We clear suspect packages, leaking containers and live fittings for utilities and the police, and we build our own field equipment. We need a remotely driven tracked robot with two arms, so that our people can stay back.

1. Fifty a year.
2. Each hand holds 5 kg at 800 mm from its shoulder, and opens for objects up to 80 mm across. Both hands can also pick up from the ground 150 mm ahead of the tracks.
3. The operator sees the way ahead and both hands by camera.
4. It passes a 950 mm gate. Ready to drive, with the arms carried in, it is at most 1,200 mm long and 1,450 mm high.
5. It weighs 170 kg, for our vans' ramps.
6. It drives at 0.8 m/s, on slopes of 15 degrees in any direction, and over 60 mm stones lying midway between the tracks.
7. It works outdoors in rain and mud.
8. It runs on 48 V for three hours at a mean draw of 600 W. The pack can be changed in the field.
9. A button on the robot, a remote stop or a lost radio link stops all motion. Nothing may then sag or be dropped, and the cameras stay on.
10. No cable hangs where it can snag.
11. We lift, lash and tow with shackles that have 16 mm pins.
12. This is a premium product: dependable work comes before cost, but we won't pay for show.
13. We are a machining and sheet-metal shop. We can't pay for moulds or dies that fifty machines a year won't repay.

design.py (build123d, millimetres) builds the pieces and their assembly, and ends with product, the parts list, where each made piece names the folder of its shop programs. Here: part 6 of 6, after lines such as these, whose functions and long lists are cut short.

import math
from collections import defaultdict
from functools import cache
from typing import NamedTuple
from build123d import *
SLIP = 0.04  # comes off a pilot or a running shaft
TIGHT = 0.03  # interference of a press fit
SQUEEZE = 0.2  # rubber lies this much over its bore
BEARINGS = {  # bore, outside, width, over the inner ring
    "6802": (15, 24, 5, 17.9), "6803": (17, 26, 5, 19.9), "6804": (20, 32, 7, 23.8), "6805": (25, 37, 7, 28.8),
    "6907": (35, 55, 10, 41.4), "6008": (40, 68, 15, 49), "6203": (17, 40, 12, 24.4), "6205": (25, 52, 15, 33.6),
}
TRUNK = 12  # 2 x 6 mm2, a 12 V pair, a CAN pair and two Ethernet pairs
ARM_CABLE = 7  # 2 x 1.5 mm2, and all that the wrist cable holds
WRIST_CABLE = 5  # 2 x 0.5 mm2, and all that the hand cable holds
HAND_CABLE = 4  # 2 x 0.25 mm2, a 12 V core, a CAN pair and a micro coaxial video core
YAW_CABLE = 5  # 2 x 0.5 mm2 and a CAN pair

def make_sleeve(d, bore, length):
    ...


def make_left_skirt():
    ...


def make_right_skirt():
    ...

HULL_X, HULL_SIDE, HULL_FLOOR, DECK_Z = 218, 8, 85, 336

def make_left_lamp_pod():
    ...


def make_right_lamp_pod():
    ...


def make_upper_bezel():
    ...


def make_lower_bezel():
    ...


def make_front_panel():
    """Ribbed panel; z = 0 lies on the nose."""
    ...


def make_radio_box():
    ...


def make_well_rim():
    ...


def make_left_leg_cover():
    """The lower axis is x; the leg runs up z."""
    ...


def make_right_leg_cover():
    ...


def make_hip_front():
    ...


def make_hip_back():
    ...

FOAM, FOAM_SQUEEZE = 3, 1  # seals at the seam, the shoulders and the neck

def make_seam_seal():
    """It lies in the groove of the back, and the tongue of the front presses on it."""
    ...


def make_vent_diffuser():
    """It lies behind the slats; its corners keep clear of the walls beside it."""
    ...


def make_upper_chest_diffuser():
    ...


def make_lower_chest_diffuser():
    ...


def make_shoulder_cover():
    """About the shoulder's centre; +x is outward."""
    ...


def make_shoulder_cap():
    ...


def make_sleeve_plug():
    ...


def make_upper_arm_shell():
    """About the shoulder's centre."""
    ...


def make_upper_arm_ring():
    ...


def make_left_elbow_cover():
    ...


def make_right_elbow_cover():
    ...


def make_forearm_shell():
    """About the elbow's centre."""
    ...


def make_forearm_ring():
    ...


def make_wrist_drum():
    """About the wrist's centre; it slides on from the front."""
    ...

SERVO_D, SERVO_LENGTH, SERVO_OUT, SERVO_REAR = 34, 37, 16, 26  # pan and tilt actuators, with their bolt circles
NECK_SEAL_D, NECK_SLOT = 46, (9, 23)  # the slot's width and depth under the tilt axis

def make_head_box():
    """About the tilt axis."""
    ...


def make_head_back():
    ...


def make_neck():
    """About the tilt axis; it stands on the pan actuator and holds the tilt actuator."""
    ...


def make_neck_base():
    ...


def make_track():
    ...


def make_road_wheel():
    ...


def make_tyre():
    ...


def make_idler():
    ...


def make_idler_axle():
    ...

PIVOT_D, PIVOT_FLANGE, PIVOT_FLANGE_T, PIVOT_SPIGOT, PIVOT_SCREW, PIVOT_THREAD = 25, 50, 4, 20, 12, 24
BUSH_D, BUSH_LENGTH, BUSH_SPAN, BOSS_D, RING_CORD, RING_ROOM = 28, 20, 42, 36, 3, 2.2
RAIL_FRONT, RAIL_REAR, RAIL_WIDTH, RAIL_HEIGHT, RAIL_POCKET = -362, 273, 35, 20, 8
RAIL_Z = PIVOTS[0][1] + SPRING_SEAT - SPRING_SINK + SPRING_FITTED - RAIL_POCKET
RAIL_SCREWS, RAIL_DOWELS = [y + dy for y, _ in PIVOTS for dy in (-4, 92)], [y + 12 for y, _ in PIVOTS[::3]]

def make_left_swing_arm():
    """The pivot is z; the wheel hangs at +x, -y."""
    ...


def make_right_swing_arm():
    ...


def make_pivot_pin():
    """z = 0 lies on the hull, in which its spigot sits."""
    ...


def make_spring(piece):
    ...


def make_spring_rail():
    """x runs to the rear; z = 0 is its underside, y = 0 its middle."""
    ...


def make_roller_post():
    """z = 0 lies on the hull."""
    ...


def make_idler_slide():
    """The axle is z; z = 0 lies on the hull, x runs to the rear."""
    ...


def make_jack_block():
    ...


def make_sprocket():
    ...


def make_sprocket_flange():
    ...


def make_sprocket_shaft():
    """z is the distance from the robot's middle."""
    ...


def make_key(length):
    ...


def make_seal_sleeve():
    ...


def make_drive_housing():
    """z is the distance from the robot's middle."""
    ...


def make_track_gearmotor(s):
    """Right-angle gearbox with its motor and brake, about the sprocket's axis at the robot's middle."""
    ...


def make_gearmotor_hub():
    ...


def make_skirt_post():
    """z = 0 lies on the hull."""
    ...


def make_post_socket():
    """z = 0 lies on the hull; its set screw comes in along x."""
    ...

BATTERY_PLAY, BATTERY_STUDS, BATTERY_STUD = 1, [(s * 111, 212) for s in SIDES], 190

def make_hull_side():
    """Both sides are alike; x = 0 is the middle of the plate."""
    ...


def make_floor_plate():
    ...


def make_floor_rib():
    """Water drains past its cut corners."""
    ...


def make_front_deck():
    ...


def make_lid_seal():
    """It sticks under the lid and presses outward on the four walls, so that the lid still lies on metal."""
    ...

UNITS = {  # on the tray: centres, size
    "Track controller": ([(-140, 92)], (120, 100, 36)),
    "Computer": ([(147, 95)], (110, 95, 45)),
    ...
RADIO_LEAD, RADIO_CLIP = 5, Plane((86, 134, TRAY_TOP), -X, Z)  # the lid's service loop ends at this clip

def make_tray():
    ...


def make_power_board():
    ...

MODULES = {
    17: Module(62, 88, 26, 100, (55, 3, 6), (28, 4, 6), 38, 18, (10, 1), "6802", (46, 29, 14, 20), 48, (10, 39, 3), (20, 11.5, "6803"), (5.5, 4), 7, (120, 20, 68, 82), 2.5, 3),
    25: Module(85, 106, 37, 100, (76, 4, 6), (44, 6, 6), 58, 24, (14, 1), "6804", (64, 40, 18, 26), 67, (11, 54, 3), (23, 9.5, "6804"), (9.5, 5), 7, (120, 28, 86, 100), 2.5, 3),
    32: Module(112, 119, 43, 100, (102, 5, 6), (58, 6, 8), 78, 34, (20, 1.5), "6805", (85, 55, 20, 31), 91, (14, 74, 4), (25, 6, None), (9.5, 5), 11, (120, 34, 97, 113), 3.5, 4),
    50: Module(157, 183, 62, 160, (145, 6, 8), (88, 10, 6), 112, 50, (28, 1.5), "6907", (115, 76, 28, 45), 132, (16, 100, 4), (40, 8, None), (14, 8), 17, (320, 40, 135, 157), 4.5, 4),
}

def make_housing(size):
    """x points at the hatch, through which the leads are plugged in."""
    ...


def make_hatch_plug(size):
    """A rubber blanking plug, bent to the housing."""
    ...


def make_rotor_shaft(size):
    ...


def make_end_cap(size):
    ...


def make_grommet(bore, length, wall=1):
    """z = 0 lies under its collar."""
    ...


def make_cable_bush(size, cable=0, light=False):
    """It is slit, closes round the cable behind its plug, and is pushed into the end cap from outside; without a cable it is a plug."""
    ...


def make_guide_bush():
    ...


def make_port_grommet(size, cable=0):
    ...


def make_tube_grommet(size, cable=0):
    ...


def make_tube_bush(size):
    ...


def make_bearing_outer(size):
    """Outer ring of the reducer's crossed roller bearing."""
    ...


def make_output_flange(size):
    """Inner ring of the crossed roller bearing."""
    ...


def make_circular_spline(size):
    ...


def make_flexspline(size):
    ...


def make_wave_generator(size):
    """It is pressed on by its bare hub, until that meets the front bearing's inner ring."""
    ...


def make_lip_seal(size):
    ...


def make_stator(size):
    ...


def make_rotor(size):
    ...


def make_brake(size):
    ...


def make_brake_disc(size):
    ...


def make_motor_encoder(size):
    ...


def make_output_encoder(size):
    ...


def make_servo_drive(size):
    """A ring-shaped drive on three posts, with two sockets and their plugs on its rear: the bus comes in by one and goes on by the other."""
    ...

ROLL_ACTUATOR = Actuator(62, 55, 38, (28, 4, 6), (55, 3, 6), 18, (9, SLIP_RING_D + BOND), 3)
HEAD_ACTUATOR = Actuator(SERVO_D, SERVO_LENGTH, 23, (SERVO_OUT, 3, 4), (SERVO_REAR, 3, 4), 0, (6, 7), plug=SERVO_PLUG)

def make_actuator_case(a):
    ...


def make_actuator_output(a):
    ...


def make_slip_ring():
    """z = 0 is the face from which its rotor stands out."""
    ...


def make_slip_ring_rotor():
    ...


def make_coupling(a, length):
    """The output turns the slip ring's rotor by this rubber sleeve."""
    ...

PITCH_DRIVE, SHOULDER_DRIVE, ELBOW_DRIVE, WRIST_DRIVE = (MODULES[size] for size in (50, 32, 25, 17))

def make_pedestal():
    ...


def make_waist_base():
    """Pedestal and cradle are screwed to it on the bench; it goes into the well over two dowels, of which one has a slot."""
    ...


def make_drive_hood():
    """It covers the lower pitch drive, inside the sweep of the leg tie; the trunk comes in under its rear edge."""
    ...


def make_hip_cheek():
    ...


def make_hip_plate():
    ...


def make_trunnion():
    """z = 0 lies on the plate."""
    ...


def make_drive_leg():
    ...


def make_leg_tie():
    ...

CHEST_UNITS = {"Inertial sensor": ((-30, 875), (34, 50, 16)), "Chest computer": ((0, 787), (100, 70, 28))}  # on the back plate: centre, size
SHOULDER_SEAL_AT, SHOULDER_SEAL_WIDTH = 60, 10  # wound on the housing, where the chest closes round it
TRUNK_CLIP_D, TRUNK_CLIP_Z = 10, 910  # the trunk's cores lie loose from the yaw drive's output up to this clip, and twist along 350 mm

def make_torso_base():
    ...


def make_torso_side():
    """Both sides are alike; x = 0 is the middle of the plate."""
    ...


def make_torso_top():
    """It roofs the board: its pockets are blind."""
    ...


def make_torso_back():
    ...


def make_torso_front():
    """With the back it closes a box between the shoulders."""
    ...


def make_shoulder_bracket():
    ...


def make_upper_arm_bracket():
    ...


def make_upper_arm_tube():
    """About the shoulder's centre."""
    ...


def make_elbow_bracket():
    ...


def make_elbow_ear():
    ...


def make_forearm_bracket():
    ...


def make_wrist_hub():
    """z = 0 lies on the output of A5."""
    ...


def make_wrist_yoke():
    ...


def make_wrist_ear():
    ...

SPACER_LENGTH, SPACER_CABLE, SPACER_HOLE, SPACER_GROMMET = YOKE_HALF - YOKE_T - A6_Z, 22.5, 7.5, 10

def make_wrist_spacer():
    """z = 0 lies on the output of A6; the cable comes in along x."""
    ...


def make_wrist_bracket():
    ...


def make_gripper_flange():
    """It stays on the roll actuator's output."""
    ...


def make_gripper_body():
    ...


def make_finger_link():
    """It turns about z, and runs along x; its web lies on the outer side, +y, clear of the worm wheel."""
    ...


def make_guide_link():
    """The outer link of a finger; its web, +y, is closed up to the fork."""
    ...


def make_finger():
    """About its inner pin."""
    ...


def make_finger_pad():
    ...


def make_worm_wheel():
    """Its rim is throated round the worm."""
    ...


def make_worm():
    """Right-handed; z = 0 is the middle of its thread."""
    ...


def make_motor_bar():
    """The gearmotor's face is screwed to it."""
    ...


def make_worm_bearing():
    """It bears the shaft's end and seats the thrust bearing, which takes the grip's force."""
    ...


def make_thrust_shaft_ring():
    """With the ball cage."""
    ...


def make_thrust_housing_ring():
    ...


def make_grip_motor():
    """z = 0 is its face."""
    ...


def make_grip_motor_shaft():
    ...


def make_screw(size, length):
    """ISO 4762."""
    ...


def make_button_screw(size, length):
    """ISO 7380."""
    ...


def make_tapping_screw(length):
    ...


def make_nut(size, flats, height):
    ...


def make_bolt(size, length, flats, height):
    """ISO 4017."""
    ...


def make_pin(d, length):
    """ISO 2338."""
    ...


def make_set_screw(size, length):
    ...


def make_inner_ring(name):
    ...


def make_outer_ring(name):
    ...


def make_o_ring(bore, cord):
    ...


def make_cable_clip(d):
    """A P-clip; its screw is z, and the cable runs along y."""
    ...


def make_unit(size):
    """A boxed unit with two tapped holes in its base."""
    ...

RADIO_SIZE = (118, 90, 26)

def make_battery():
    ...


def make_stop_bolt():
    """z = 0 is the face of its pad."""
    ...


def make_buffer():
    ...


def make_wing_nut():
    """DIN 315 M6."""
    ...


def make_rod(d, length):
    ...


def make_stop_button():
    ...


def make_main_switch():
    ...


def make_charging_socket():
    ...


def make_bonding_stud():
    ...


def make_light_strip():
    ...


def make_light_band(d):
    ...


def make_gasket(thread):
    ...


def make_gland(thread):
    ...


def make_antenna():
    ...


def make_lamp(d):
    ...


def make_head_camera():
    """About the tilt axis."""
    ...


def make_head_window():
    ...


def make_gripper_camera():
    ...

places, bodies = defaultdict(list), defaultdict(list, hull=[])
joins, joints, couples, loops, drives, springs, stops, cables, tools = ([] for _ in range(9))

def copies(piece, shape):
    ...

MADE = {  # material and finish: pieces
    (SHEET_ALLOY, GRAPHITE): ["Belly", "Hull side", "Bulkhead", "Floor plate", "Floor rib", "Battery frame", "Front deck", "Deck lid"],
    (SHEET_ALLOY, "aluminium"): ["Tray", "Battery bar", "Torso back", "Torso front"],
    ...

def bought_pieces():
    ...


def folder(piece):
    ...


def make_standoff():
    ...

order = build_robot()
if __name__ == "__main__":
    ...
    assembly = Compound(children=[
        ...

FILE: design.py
        *copies("Drive hood", make_drive_hood()),  # Drive hood
        *copies("Drive housing", make_drive_housing()),  # Drive housing
        *copies("Drive leg", make_drive_leg()),  # Drive leg
        *copies("Elbow bracket", make_elbow_bracket()),  # Elbow bracket
        *copies("Elbow ear", make_elbow_ear()),  # Elbow ear
        *copies("End cap 17", make_end_cap(17)),  # End cap 17
        *copies("End cap 25", make_end_cap(25)),  # End cap 25
        *copies("End cap 32", make_end_cap(32)),  # End cap 32
        *copies("End cap 50", make_end_cap(50)),  # End cap 50
        *copies("End spring", make_spring("End spring")),  # End spring
        *copies("Finger", make_finger()),  # Finger
        *copies("Finger link", make_finger_link()),  # Finger link
        *copies("Finger pad", make_finger_pad()),  # Finger pad
        *copies("Floor plate", make_floor_plate()),  # Floor plate
        *copies("Floor rib", make_floor_rib()),  # Floor rib
        *copies("Forearm bracket", make_forearm_bracket()),  # Forearm bracket
        *copies("Forearm ring", make_forearm_ring()),  # Forearm ring
        *copies("Forearm shell", make_forearm_shell()),  # Forearm shell
        *copies("Front deck", make_front_deck()),  # Front deck
        *copies("Front panel", make_front_panel()),  # Front panel
        *copies("Gripper body", make_gripper_body()),  # Gripper body
        *copies("Gripper flange", make_gripper_flange()),  # Gripper flange
        *copies("Guide link", make_guide_link()),  # Guide link
        *copies("Head back", make_head_back()),  # Head back
        *copies("Head box", make_head_box()),  # Head box
        *copies("Head window", make_head_window()),  # Head window
        *copies("Hip back", make_hip_back()),  # Hip back
        *copies("Hip cheek", make_hip_cheek()),  # Hip cheek
        *copies("Hip front", make_hip_front()),  # Hip front
        *copies("Hip plate", make_hip_plate()),  # Hip plate
        *copies("Housing 17", make_housing(17)),  # Housing 17
        *copies("Housing 25", make_housing(25)),  # Housing 25
        *copies("Housing 32", make_housing(32)),  # Housing 32
        *copies("Housing 50", make_housing(50)),  # Housing 50
        *copies("Hull side", make_hull_side()),  # Hull side
        *copies("Idler", make_idler()),  # Idler
        *copies("Idler axle", make_idler_axle()),  # Idler axle
        *copies("Idler slide", make_idler_slide()),  # Idler slide
        *copies("Jack block", make_jack_block()),  # Jack block
        *copies("Left elbow cover", make_left_elbow_cover()),  # Left elbow cover
        *copies("Left lamp pod", make_left_lamp_pod()),  # Left lamp pod
        *copies("Left leg cover", make_left_leg_cover()),  # Left leg cover
        *copies("Left skirt", make_left_skirt()),  # Left skirt
        *copies("Left swing arm", make_left_swing_arm()),  # Left swing arm
        *copies("Leg tie", make_leg_tie()),  # Leg tie
        *copies("Lower bezel", make_lower_bezel()),  # Lower bezel
        *copies("Lower chest diffuser", make_lower_chest_diffuser()),  # Lower chest diffuser
        *copies("Motor bar", make_motor_bar()),  # Motor bar
        *copies("Neck", make_neck()),  # Neck
        *copies("Neck base", make_neck_base()),  # Neck base
        *copies("Pedestal", make_pedestal()),  # Pedestal
        *copies("Pivot pin", make_pivot_pin()),  # Pivot pin
        *copies("Post socket", make_post_socket()),  # Post socket
        *copies("Power board", make_power_board()),  # Power board
        *copies("Radio box", make_radio_box()),  # Radio box
        *copies("Right elbow cover", make_right_elbow_cover()),  # Right elbow cover
        *copies("Right lamp pod", make_right_lamp_pod()),  # Right lamp pod
        *copies("Right leg cover", make_right_leg_cover()),  # Right leg cover
        *copies("Right skirt", make_right_skirt()),  # Right skirt
        *copies("Right swing arm", make_right_swing_arm()),  # Right swing arm
        *copies("Road wheel", make_road_wheel()),  # Road wheel
        *copies("Roller post", make_roller_post()),  # Roller post
        *copies("Rotor shaft 17", make_rotor_shaft(17)),  # Rotor shaft 17
        *copies("Rotor shaft 25", make_rotor_shaft(25)),  # Rotor shaft 25
        *copies("Rotor shaft 32", make_rotor_shaft(32)),  # Rotor shaft 32
        *copies("Rotor shaft 50", make_rotor_shaft(50)),  # Rotor shaft 50
        *copies("Seal sleeve", make_seal_sleeve()),  # Seal sleeve
        *copies("Shoulder bracket", make_shoulder_bracket()),  # Shoulder bracket

        *copies("Shoulder cap", make_shoulder_cap()),  # Shoulder cap
        *copies("Shoulder cover", make_shoulder_cover()),  # Shoulder cover
        *copies("Skirt post", make_skirt_post()),  # Skirt post
        *copies("Spring", make_spring("Spring")),  # Spring
        *copies("Spring rail", make_spring_rail()),  # Spring rail
        *copies("Sprocket", make_sprocket()),  # Sprocket
        *copies("Sprocket flange", make_sprocket_flange()),  # Sprocket flange
        *copies("Sprocket shaft", make_sprocket_shaft()),  # Sprocket shaft
        *copies("Torso back", make_torso_back()),  # Torso back
        *copies("Torso base", make_torso_base()),  # Torso base
        *copies("Torso front", make_torso_front()),  # Torso front
        *copies("Torso side", make_torso_side()),  # Torso side
        *copies("Torso top", make_torso_top()),  # Torso top
        *copies("Tray", make_tray()),  # Tray
        *copies("Trunnion", make_trunnion()),  # Trunnion
        *copies("Tyre", make_tyre()),  # Tyre
        *copies("Upper bezel", make_upper_bezel()),  # Upper bezel
        *copies("Upper chest diffuser", make_upper_chest_diffuser()),  # Upper chest diffuser
        *copies("Upper-arm bracket", make_upper_arm_bracket()),  # Upper-arm bracket
        *copies("Upper-arm ring", make_upper_arm_ring()),  # Upper-arm ring
        *copies("Upper-arm shell", make_upper_arm_shell()),  # Upper-arm shell
        *copies("Upper-arm tube", make_upper_arm_tube()),  # Upper-arm tube
        *copies("Vent diffuser", make_vent_diffuser()),  # Vent diffuser
        *copies("Waist base", make_waist_base()),  # Waist base
        *copies("Well rim", make_well_rim()),  # Well rim
        *copies("Worm bearing", make_worm_bearing()),  # Worm bearing
        *copies("Wrist bracket", make_wrist_bracket()),  # Wrist bracket
        *copies("Wrist drum", make_wrist_drum()),  # Wrist drum
        *copies("Wrist ear", make_wrist_ear()),  # Wrist ear
        *copies("Wrist hub", make_wrist_hub()),  # Wrist hub
        *copies("Wrist spacer", make_wrist_spacer()),  # Wrist spacer
        *copies("Wrist yoke", make_wrist_yoke()),  # Wrist yoke
        *copies("Antenna", make_antenna()),  # Antenna
        *copies("Battery", make_battery()),  # Battery
        *copies("Bearing 6008 inner", make_inner_ring("6008")),  # Bearing 6008 inner
        *copies("Bearing 6008 outer", make_outer_ring("6008")),  # Bearing 6008 outer
        *copies("Bearing 6203 inner", make_inner_ring("6203")),  # Bearing 6203 inner
        *copies("Bearing 6203 outer", make_outer_ring("6203")),  # Bearing 6203 outer
        *copies("Bearing 6205 inner", make_inner_ring("6205")),  # Bearing 6205 inner
        *copies("Bearing 6205 outer", make_outer_ring("6205")),  # Bearing 6205 outer
        *copies("Bearing 6802 inner", make_inner_ring("6802")),  # Bearing 6802 inner
        *copies("Bearing 6802 outer", make_outer_ring("6802")),  # Bearing 6802 outer
        *copies("Bearing 6803 inner", make_inner_ring("6803")),  # Bearing 6803 inner
        *copies("Bearing 6803 outer", make_outer_ring("6803")),  # Bearing 6803 outer
        *copies("Bearing 6804 inner", make_inner_ring("6804")),  # Bearing 6804 inner
        *copies("Bearing 6804 outer", make_outer_ring("6804")),  # Bearing 6804 outer
        *copies("Bearing 6805 inner", make_inner_ring("6805")),  # Bearing 6805 inner
        *copies("Bearing 6805 outer", make_outer_ring("6805")),  # Bearing 6805 outer
        *copies("Bearing 6907 inner", make_inner_ring("6907")),  # Bearing 6907 inner
        *copies("Bearing 6907 outer", make_outer_ring("6907")),  # Bearing 6907 outer
        *copies("Bonding stud", make_bonding_stud()),  # Bonding stud
        *copies("Brake 17", make_brake(17)),  # Brake 17
        *copies("Brake 25", make_brake(25)),  # Brake 25
        *copies("Brake 32", make_brake(32)),  # Brake 32
        *copies("Brake 50", make_brake(50)),  # Brake 50
        *copies("Brake disc 17", make_brake_disc(17)),  # Brake disc 17
        *copies("Brake disc 25", make_brake_disc(25)),  # Brake disc 25
        *copies("Brake disc 32", make_brake_disc(32)),  # Brake disc 32
        *copies("Brake disc 50", make_brake_disc(50)),  # Brake disc 50
        *copies("Buffer", make_buffer()),  # Buffer
        *copies("Bus fuse", make_unit(UNITS["Bus fuse"][1])),  # Bus fuse
        *copies("Cable bush 17", make_cable_bush(17)),  # Cable bush 17
        *copies("Cable bush 25", make_cable_bush(25, ARM_CABLE, light=True)),  # Cable bush 25
        *copies("Cable bush 32", make_cable_bush(32, ARM_CABLE)),  # Cable bush 32
        *copies("Cable clip 5", make_cable_clip(RADIO_LEAD)),  # Cable clip 5
        *copies("Cable clip 7", make_cable_clip(ARM_CABLE)),  # Cable clip 7
        *copies("Cable clip 10", make_cable_clip(TRUNK_CLIP_D)),  # Cable clip 10
        *copies("Cap plug 25", make_cable_bush(25)),  # Cap plug 25
        *copies("Cap plug 50", make_cable_bush(50)),  # Cap plug 50
        *copies("Charge fuse", make_unit(UNITS["Charge fuse"][1])),  # Charge fuse
        *copies("Charging socket", make_charging_socket()),  # Charging socket
        *copies("Chest computer", make_unit(CHEST_UNITS["Chest computer"][1])),  # Chest computer
        *copies("Circular spline 17", make_circular_spline(17)),  # Circular spline 17
        *copies("Circular spline 25", make_circular_spline(25)),  # Circular spline 25
        *copies("Circular spline 32", make_circular_spline(32)),  # Circular spline 32
        *copies("Circular spline 50", make_circular_spline(50)),  # Circular spline 50
        *copies("Computer", make_unit(UNITS["Computer"][1])),  # Computer
        *copies("Contactor", make_unit(UNITS["Contactor"][1])),  # Contactor
        *copies("Converter", make_unit(UNITS["Converter"][1])),  # Converter
        *copies("Flexspline 17", make_flexspline(17)),  # Flexspline 17
        *copies("Flexspline 25", make_flexspline(25)),  # Flexspline 25
        *copies("Flexspline 32", make_flexspline(32)),  # Flexspline 32
        *copies("Flexspline 50", make_flexspline(50)),  # Flexspline 50
        *copies("Gasket 12", make_gasket(12)),  # Gasket 12
        *copies("Gasket 20", make_gasket(20)),  # Gasket 20
        *copies("Gasket 22", make_gasket(22)),  # Gasket 22
        *copies("Gearmotor hub", make_gearmotor_hub()),  # Gearmotor hub
        *copies("Gland M12", make_gland(12)),  # Gland M12
        *copies("Gland M20", make_gland(20)),  # Gland M20
        *copies("Gland nut M12", make_nut(12, 17, 4)),  # Gland nut M12
        *copies("Gland nut M20", make_nut(20, 26, 4)),  # Gland nut M20
        *copies("Gripper camera", make_gripper_camera()),  # Gripper camera
        *copies("Gripper gearmotor", make_grip_motor()),  # Gripper gearmotor
        *copies("Gripper gearmotor shaft", make_grip_motor_shaft()),  # Gripper gearmotor shaft
        *copies("Grommet 9x8", make_grommet(9, 8, 3.5)),  # Grommet 9x8
        *copies("Grommet 12x3", make_grommet(12, 3)),  # Grommet 12x3
        *copies("Grommet 12x4", make_grommet(12, 4)),  # Grommet 12x4
        *copies("Grommet 12x8", make_grommet(12, 8)),  # Grommet 12x8
        *copies("Grommet 12x10", make_grommet(12, 10)),  # Grommet 12x10
        *copies("Grommet 14x10", make_grommet(14, 10)),  # Grommet 14x10
        *copies("Grommet 14x18", make_grommet(14, 18)),  # Grommet 14x18
        *copies("Hand grommet", make_port_grommet(17, HAND_CABLE)),  # Hand grommet
        *copies("Hatch plug 17", make_hatch_plug(17)),  # Hatch plug 17
        *copies("Hatch plug 25", make_hatch_plug(25)),  # Hatch plug 25
        *copies("Hatch plug 32", make_hatch_plug(32)),  # Hatch plug 32
        *copies("Hatch plug 50", make_hatch_plug(50)),  # Hatch plug 50
        *copies("Head actuator", make_actuator_case(HEAD_ACTUATOR)),  # Head actuator
        *copies("Head actuator output", make_actuator_output(HEAD_ACTUATOR)),  # Head actuator output
        *copies("Head camera", make_head_camera()),  # Head camera
        *copies("Inertial sensor", make_unit(CHEST_UNITS["Inertial sensor"][1])),  # Inertial sensor
        *copies("Key 8x7x40", make_key(40)),  # Key 8x7x40
        *copies("Key 8x7x50", make_key(50)),  # Key 8x7x50
        *copies("Lamp 13", make_lamp(13)),  # Lamp 13
        *copies("Lamp 18", make_lamp(18)),  # Lamp 18
        *copies("Lamp 30", make_lamp(30)),  # Lamp 30
        *copies("Lamp 40", make_lamp(40)),  # Lamp 40
        *copies("Left track gearmotor", make_track_gearmotor(1)),  # Left track gearmotor
        *copies("Lid seal", make_lid_seal()),  # Lid seal
        *copies("Light band 40", make_light_band(40)),  # Light band 40
        *copies("Light band 53", make_light_band(53)),  # Light band 53
        *copies("Light strip", make_light_strip()),  # Light strip
        *copies("Lip seal 17", make_lip_seal(17)),  # Lip seal 17
        *copies("Lip seal 25", make_lip_seal(25)),  # Lip seal 25
        *copies("Lip seal 32", make_lip_seal(32)),  # Lip seal 32
        *copies("Lip seal 50", make_lip_seal(50)),  # Lip seal 50
        *copies("Logic fuse", make_unit(UNITS["Logic fuse"][1])),  # Logic fuse
        *copies("Main fuse", make_unit(UNITS["Main fuse"][1])),  # Main fuse
        *copies("Main switch", make_main_switch()),  # Main switch
        *copies("Motor encoder 17", make_motor_encoder(17)),  # Motor encoder 17
        *copies("Motor encoder 25", make_motor_encoder(25)),  # Motor encoder 25
        *copies("Motor encoder 32", make_motor_encoder(32)),  # Motor encoder 32
        *copies("Motor encoder 50", make_motor_encoder(50)),  # Motor encoder 50
        *copies("Neck seal", make_sleeve(NECK_SEAL_D, SERVO_D - 1, FOAM)),  # Neck seal
        *copies("Nut M8", make_nut(8, 13, 6.8)),  # Nut M8
        *copies("Nut M10", make_nut(10, 16, 8.4)),  # Nut M10
        *copies("Output bearing 17", make_bearing_outer(17)),  # Output bearing 17
        *copies("Output bearing 25", make_bearing_outer(25)),  # Output bearing 25
        *copies("Output bearing 32", make_bearing_outer(32)),  # Output bearing 32
        *copies("Output bearing 50", make_bearing_outer(50)),  # Output bearing 50
        *copies("Output encoder 17", make_output_encoder(17)),  # Output encoder 17
        *copies("Output encoder 25", make_output_encoder(25)),  # Output encoder 25
        *copies("Output encoder 32", make_output_encoder(32)),  # Output encoder 32
        *copies("Output encoder 50", make_output_encoder(50)),  # Output encoder 50
        *copies("Output flange 17", make_output_flange(17)),  # Output flange 17
        *copies("Output flange 25", make_output_flange(25)),  # Output flange 25
        *copies("Output flange 32", make_output_flange(32)),  # Output flange 32
        *copies("Output flange 50", make_output_flange(50)),  # Output flange 50
        *copies("Pan coupling", make_coupling(HEAD_ACTUATOR, 28)),  # Pan coupling
        *copies("Panel nut", make_nut(22, 27, 5)),  # Panel nut
        *copies("Pivot bush", make_sleeve(BUSH_D + TIGHT, PIVOT_D, BUSH_LENGTH)),  # Pivot bush
        *copies("Pivot seal", make_o_ring(BUSH_D, RING_CORD)),  # Pivot seal
        *copies("Port grommet 17", make_port_grommet(17, WRIST_CABLE)),  # Port grommet 17
        *copies("Port grommet 25", make_port_grommet(25, WRIST_CABLE)),  # Port grommet 25
        *copies("Port grommet 32", make_port_grommet(32, ARM_CABLE)),  # Port grommet 32
        *copies("Port grommet 50", make_port_grommet(50, TRUNK)),  # Port grommet 50
        *copies("Port plug 25", make_port_grommet(25)),  # Port plug 25
        *copies("Port plug 32", make_port_grommet(32)),  # Port plug 32
        *copies("Radio", make_unit(RADIO_SIZE)),  # Radio
        *copies("Right track gearmotor", make_track_gearmotor(-1)),  # Right track gearmotor
        *copies("Roll actuator", make_actuator_case(ROLL_ACTUATOR)),  # Roll actuator
        *copies("Roll actuator output", make_actuator_output(ROLL_ACTUATOR)),  # Roll actuator output
        *copies("Roll coupling", make_coupling(ROLL_ACTUATOR, 6)),  # Roll coupling
        *copies("Rotor 17", make_rotor(17)),  # Rotor 17
        *copies("Rotor 25", make_rotor(25)),  # Rotor 25
        *copies("Rotor 32", make_rotor(32)),  # Rotor 32
        *copies("Rotor 50", make_rotor(50)),  # Rotor 50
        *copies("Sealing washer M4", make_sleeve(7.2, 4.1, 1)),  # Sealing washer M4
        *copies("Seam seal", make_seam_seal()),  # Seam seal
        *copies("Servo drive 17", make_servo_drive(17)),  # Servo drive 17
        *copies("Servo drive 25", make_servo_drive(25)),  # Servo drive 25
        *copies("Servo drive 32", make_servo_drive(32)),  # Servo drive 32
        *copies("Servo drive 50", make_servo_drive(50)),  # Servo drive 50
        *copies("Shaft seal", make_sleeve(47 + SQUEEZE, 32, 7)),  # Shaft seal
        *copies("Shoulder seal", make_sleeve(SHOULDER_DRIVE.d + 2 * FOAM, SHOULDER_DRIVE.d, SHOULDER_SEAL_WIDTH)),  # Shoulder seal
        *copies("Sleeve plug", make_sleeve_plug()),  # Sleeve plug
        *copies("Slip ring", make_slip_ring()),  # Slip ring
        *copies("Slip ring rotor", make_slip_ring_rotor()),  # Slip ring rotor
        *copies("Spacer grommet", make_sleeve(SPACER_HOLE + SQUEEZE, WRIST_CABLE + 1.5, SPACER_GROMMET)),  # Spacer grommet
        *copies("Standoff M3x10", make_standoff()),  # Standoff M3x10
        *copies("Stator 17", make_stator(17)),  # Stator 17
        *copies("Stator 25", make_stator(25)),  # Stator 25
        *copies("Stator 32", make_stator(32)),  # Stator 32
        *copies("Stator 50", make_stator(50)),  # Stator 50
        *copies("Stop bolt", make_stop_bolt()),  # Stop bolt
        *copies("Stop button", make_stop_button()),  # Stop button
        *copies("Stud M6x190", make_rod(6, BATTERY_STUD)),  # Stud M6x190
        *copies("Thrust housing ring", make_thrust_housing_ring()),  # Thrust housing ring
        *copies("Thrust shaft ring", make_thrust_shaft_ring()),  # Thrust shaft ring
        *copies("Track", make_track()),  # Track
        *copies("Track controller", make_unit(UNITS["Track controller"][1])),  # Track controller
        *copies("Trunk bush", make_guide_bush()),  # Trunk bush
        *copies("Trunk grommet", make_tube_grommet(32, TRUNK)),  # Trunk grommet
        *copies("Tube bush 17", make_tube_bush(17)),  # Tube bush 17
        *copies("Tube bush 25", make_tube_bush(25)),  # Tube bush 25
        *copies("Tube bush 32", make_tube_bush(32)),  # Tube bush 32
        *copies("Tube bush 50", make_tube_bush(50)),  # Tube bush 50
        *copies("Tube grommet 17", make_tube_grommet(17, WRIST_CABLE)),  # Tube grommet 17
        *copies("Tube grommet 25", make_tube_grommet(25, ARM_CABLE)),  # Tube grommet 25
        *copies("Tube grommet 32", make_tube_grommet(32, ARM_CABLE)),  # Tube grommet 32
        *copies("Tube grommet 50", make_tube_grommet(50, TRUNK)),  # Tube grommet 50
        *copies("Tube plug 32", make_tube_grommet(32)),  # Tube plug 32
        *copies("Washer 8x24", make_sleeve(24, 8.4, 2)),  # Washer 8x24
        *copies("Washer 8x32", make_sleeve(32, 8.4, 2)),  # Washer 8x32
        *copies("Washer 8x36", make_sleeve(36, 8.4, 2)),  # Washer 8x36
        *copies("Washer 13x30", make_sleeve(30, 13, 6)),  # Washer 13x30
        *copies("Washer 13x37", make_sleeve(37, 13, 3)),  # Washer 13x37
        *copies("Washer M3", make_sleeve(7, 3.2, 0.5)),  # Washer M3
        *copies("Wave generator 17", make_wave_generator(17)),  # Wave generator 17
        *copies("Wave generator 25", make_wave_generator(25)),  # Wave generator 25
        *copies("Wave generator 32", make_wave_generator(32)),  # Wave generator 32
        *copies("Wave generator 50", make_wave_generator(50)),  # Wave generator 50
        *copies("Wing nut M6", make_wing_nut()),  # Wing nut M6
        *copies("Worm", make_worm()),  # Worm
        *copies("Worm wheel", make_worm_wheel()),  # Worm wheel
        *copies("Yaw grommet", make_port_grommet(32, YAW_CABLE)),  # Yaw grommet
        *copies("Bolt M8x30", make_bolt(8, 30, 13, 5.3)),  # Bolt M8x30
        *copies("Bolt M8x50", make_bolt(8, 50, 13, 5.3)),  # Bolt M8x50
        *copies("Button screw M4x12, thread lock", make_button_screw(4, 12)),  # Button screw M4x12, thread lock
        *copies("Button screw M4x16, thread lock", make_button_screw(4, 16)),  # Button screw M4x16, thread lock
        *copies("Button screw M8x16, thread lock", make_button_screw(8, 16)),  # Button screw M8x16, thread lock
        *copies("Pin 3x12", make_pin(3, 12)),  # Pin 3x12
        *copies("Pin 4x12", make_pin(4, 12)),  # Pin 4x12
        *copies("Pin 4x32", make_pin(4, 32)),  # Pin 4x32
        *copies("Pin 6x12", make_pin(6, 12)),  # Pin 6x12
        *copies("Pin 6x32", make_pin(6, 32)),  # Pin 6x32
        *copies("Pin 6x60", make_pin(6, 60)),  # Pin 6x60
        *copies("Pin 8x20", make_pin(8, 20)),  # Pin 8x20
        *copies("Pin 8x40", make_pin(8, 40)),  # Pin 8x40
        *copies("Screw M3x6, thread lock", make_screw(3, 6)),  # Screw M3x6, thread lock
        *copies("Screw M3x10, thread lock", make_screw(3, 10)),  # Screw M3x10, thread lock
        *copies("Screw M3x12, thread lock", make_screw(3, 12)),  # Screw M3x12, thread lock
        *copies("Screw M3x16, thread lock", make_screw(3, 16)),  # Screw M3x16, thread lock
        *copies("Screw M3x25, thread lock", make_screw(3, 25)),  # Screw M3x25, thread lock
        *copies("Screw M4x10, thread lock", make_screw(4, 10)),  # Screw M4x10, thread lock
        *copies("Screw M4x12, thread lock", make_screw(4, 12)),  # Screw M4x12, thread lock
        *copies("Screw M4x16, thread lock", make_screw(4, 16)),  # Screw M4x16, thread lock
        *copies("Screw M4x20, thread lock", make_screw(4, 20)),  # Screw M4x20, thread lock
        *copies("Screw M4x30, thread lock", make_screw(4, 30)),  # Screw M4x30, thread lock
        *copies("Screw M4x35, thread lock", make_screw(4, 35)),  # Screw M4x35, thread lock
        *copies("Screw M4x40, thread lock", make_screw(4, 40)),  # Screw M4x40, thread lock
        *copies("Screw M5x12, thread lock", make_screw(5, 12)),  # Screw M5x12, thread lock
        *copies("Screw M5x16, thread lock", make_screw(5, 16)),  # Screw M5x16, thread lock
        *copies("Screw M5x20, thread lock", make_screw(5, 20)),  # Screw M5x20, thread lock
        *copies("Screw M5x30, thread lock", make_screw(5, 30)),  # Screw M5x30, thread lock
        *copies("Screw M5x40, thread lock", make_screw(5, 40)),  # Screw M5x40, thread lock
        *copies("Screw M6x16, thread lock", make_screw(6, 16)),  # Screw M6x16, thread lock
        *copies("Screw M6x20, thread lock", make_screw(6, 20)),  # Screw M6x20, thread lock
        *copies("Screw M6x25, thread lock", make_screw(6, 25)),  # Screw M6x25, thread lock
        *copies("Screw M6x30, thread lock", make_screw(6, 30)),  # Screw M6x30, thread lock
        *copies("Screw M6x55, thread lock", make_screw(6, 55)),  # Screw M6x55, thread lock
        *copies("Screw M8x12, thread lock", make_screw(8, 12)),  # Screw M8x12, thread lock
        *copies("Screw M8x20, thread lock", make_screw(8, 20)),  # Screw M8x20, thread lock
        *copies("Screw M8x25, thread lock", make_screw(8, 25)),  # Screw M8x25, thread lock
        *copies("Screw M8x30, thread lock", make_screw(8, 30)),  # Screw M8x30, thread lock
        *copies("Screw M8x45, thread lock", make_screw(8, 45)),  # Screw M8x45, thread lock
        *copies("Screw M10x35, thread lock", make_screw(10, 35)),  # Screw M10x35, thread lock
        *copies("Screw M10x40, thread lock", make_screw(10, 40)),  # Screw M10x40, thread lock
        *copies("Screw M12x16, thread lock", make_screw(12, 16)),  # Screw M12x16, thread lock
        *copies("Screw M12x25, thread lock", make_screw(12, 25)),  # Screw M12x25, thread lock
        *copies("Set screw M4x5, thread lock", make_set_screw(4, 5)),  # Set screw M4x5, thread lock
        *copies("Set screw M4x10, thread lock", make_set_screw(4, 10)),  # Set screw M4x10, thread lock
        *copies("Set screw M6x8, thread lock", make_set_screw(6, 8)),  # Set screw M6x8, thread lock
        *copies("Tapping screw 3.5x9.5", make_tapping_screw(9.5)),  # Tapping screw 3.5x9.5
        *copies("Tapping screw 3.5x13", make_tapping_screw(13)),  # Tapping screw 3.5x13
        *copies("Tapping screw 3.5x16", make_tapping_screw(16)),  # Tapping screw 3.5x16
        *copies("Tapping screw 3.5x19", make_tapping_screw(19)),  # Tapping screw 3.5x19
        *copies("Tapping screw 3.5x25", make_tapping_screw(25)),  # Tapping screw 3.5x25
    ])

    both = lambda **moves: {f"{name} {axis.replace('_', ' ')}": angle for name in ("left", "right") for axis, angle in moves.items()}
    product = {
        "name": "Tracked dual-arm special operations robot",
        "yearly": 50,
        "pieces": {**{piece: {"folder": folder(piece), "material": material, "finish": finish} for (material, finish), names in MADE.items() for piece in names}, **bought_pieces()},
        "bodies": dict(bodies),
        "joins": joins,
        "joints": joints,
        "couples": couples,
        "loops": loops,
        "stops": stops,
        "springs": springs,
        # The ranges are those of each joint alone. The controller works the mass centre out from the joints' angles, the load in the hands and the inertial sensor, and holds these limits:
        # its plumb line stays 80 mm inside the end road wheels and the tracks' middles, and the yaw bearing is tilted by 290 N m at most.
        # With both arms level the waist then leans 20 degrees forward, or 8 with 5 kg in each hand; for the floor the lower pitch goes back as the upper one goes forward.
        # The tracks run 0.3 m/s at that margin and 0.9 m/s from 200 mm on, so that a stop on the brakes doesn't overturn it.
        # On slopes, to 20 degrees, the waist is folded back (lower pitch -34, upper 17); so folded it would tip at 30 degrees.
        # When the head faces back, it tilts 45 degrees down at most, clear of the neck's base.
        # Arms that are carried in swing out before the waist leans far forward, or the grippers would meet the tracks.
        "drives": drives,
        "tools": tools,
        # Supply rails
        # 48 V pack (130 A) with its own protection, then its plug, the main switch and a 125 A fuse (25 mm2). The charging socket's plus reaches the pack's plug by a 25 A fuse, and its minus by its own lead (4 mm2).
        # 48 V switched, behind two contactors in series: the track controller (2 x 40 A peak) and, by a 50 A fuse, the trunk (6 mm2 PTFE).
        # Minus runs from the pack to the track controller and to the trunk; the hull carries no current.
        # 12 V 12 A from the converter, which hangs before the contactors on a 5 A fuse. The power board fuses it for the computer (5 A), the radio, the lamps, the torso and the stop circuit (3 A each).
        # The stop circuit has two channels: each runs through one contact of the stop button and one of the radio's stop contacts to a relay with guided contacts, and so to one contactor.
        # The relays pick up only on a reset, and while both contactors' mirror contacts are closed: a rising edge on one of the computer's outputs turns the power board's transistor on for 0.1 s, which sinks both coils' 120 mA.
        # When either channel opens, all drives lose power and the spring brakes set; computers, cameras and radio run on.
        # The grippers and the head still lack brakes: the worms hold the grip alone and may slip when shaken, and the head may sag.
        # Each track motor, with its encoder and brake, hangs on the track controller by one cable.
        # The trunk (48 V, 12 V, CAN for the waist's three drives, Ethernet) runs through both pitch drives and the yaw drive to the chest board and the chest computer.
        # The board fuses 48 V for the yaw drive (10 A, 0.5 mm2) and for the head, the inertial sensor and the torso's lights (3 A), and has four branches for each arm, which run in one cable from drive to drive:
        # 20 A (1.5 mm2) for the shoulder's three drives and the elbow, 7.5 A (0.5 mm2) for the forearm roll and the wrist bend, 3 A (0.25 mm2) for the gripper roll and the gripper's motor, and 12 V 0.5 A for the camera and the light bands.
        # Slip rings carry the leads through the gripper roll and the head pan, with two ways (4 A) to each pole.
        # Each arm and the head have their own CAN bus from the chest computer, terminated on the board and in the last drive.
        # Each camera takes 12 V and sends its video by a coaxial core, through its slip ring and the drives' sockets, to one of the chest computer's three video inputs. From there it goes by Ethernet to the computer and the radio.
        # Loose cores take the twist along the cable tubes; the shoulder roll has a coil of cable, and the torso yaw 350 mm of loose cores.
        # In each module the servo drive feeds the stator and the brake by their own leads, and reads both encoder rings.
        "cables": cables,
        "tolerances": {
            **{f"Housing {size}": {  # the rotor's rear bearing slides into its seat
                "general": "ISO 2768-mK", "datums": [[m.d / 2 - 2, 0, -m.reducer], [m.motor[0] / 2 + 1, 0, -m.reducer - 2]],
                "features": [{"at": [(BEARINGS[m.bearing][1] + SLIP / 2) / 2, 0, -m.web[0] - 3], "size": "JS7", "position": 0.03, "ra": 0.8}]} for size, m in MODULES.items()},
            "Spring rail": {  # its two dowels lie far apart
                "general": "ISO 2768-mK", "datums": [[0, RAIL_WIDTH / 2, RAIL_HEIGHT / 2], [0, 0, 0]],
                "features": [{"at": [y, 0, RAIL_HEIGHT / 2], "position": 0.12} for y in RAIL_DOWELS]},
            "Hull side": {
                "general": "ISO 2768-mK", "datums": [[HULL_SIDE / 2, 0, RAIL_Z], [0, 0, HULL_FLOOR]],
                "features": [{"at": [0, y, RAIL_Z + RAIL_HEIGHT / 2], "position": 0.12} for y in RAIL_DOWELS]},
        },
        "order": order,
        "show": [
            {"move": {"left track": 360, "right track": 360, "head pan": 35}, "seconds": 1.2},
            {"move": {"lower pitch": -10, "upper pitch": 45, "head pan": 0, "head tilt": 25, **both(shoulder_pitch=45, elbow=-45, wrist_bend=-20)}, "seconds": 1.6},
            {"move": both(grip=-40), "seconds": 0.6},
            {"move": {"lower pitch": 0, "upper pitch": 0, "torso yaw": 35, "head tilt": 0, **both(shoulder_pitch=70, shoulder_roll=25, elbow=-30, forearm_roll=60, wrist_bend=75, gripper_roll=90),
                      "left upper-arm roll": 25, "right upper-arm roll": 25}, "seconds": 1.8},
            {"move": {"torso yaw": 0, **both(shoulder_pitch=0, shoulder_roll=0, elbow=0, forearm_roll=0, wrist_bend=0, gripper_roll=0, grip=0), "left upper-arm roll": 0, "right upper-arm roll": 0}, "seconds": 1.5},
        ],
        "spec": {"grams": 170000, "volts": 48, "watts": 600, "run_hours": 3, "use": "outdoor"},
    }
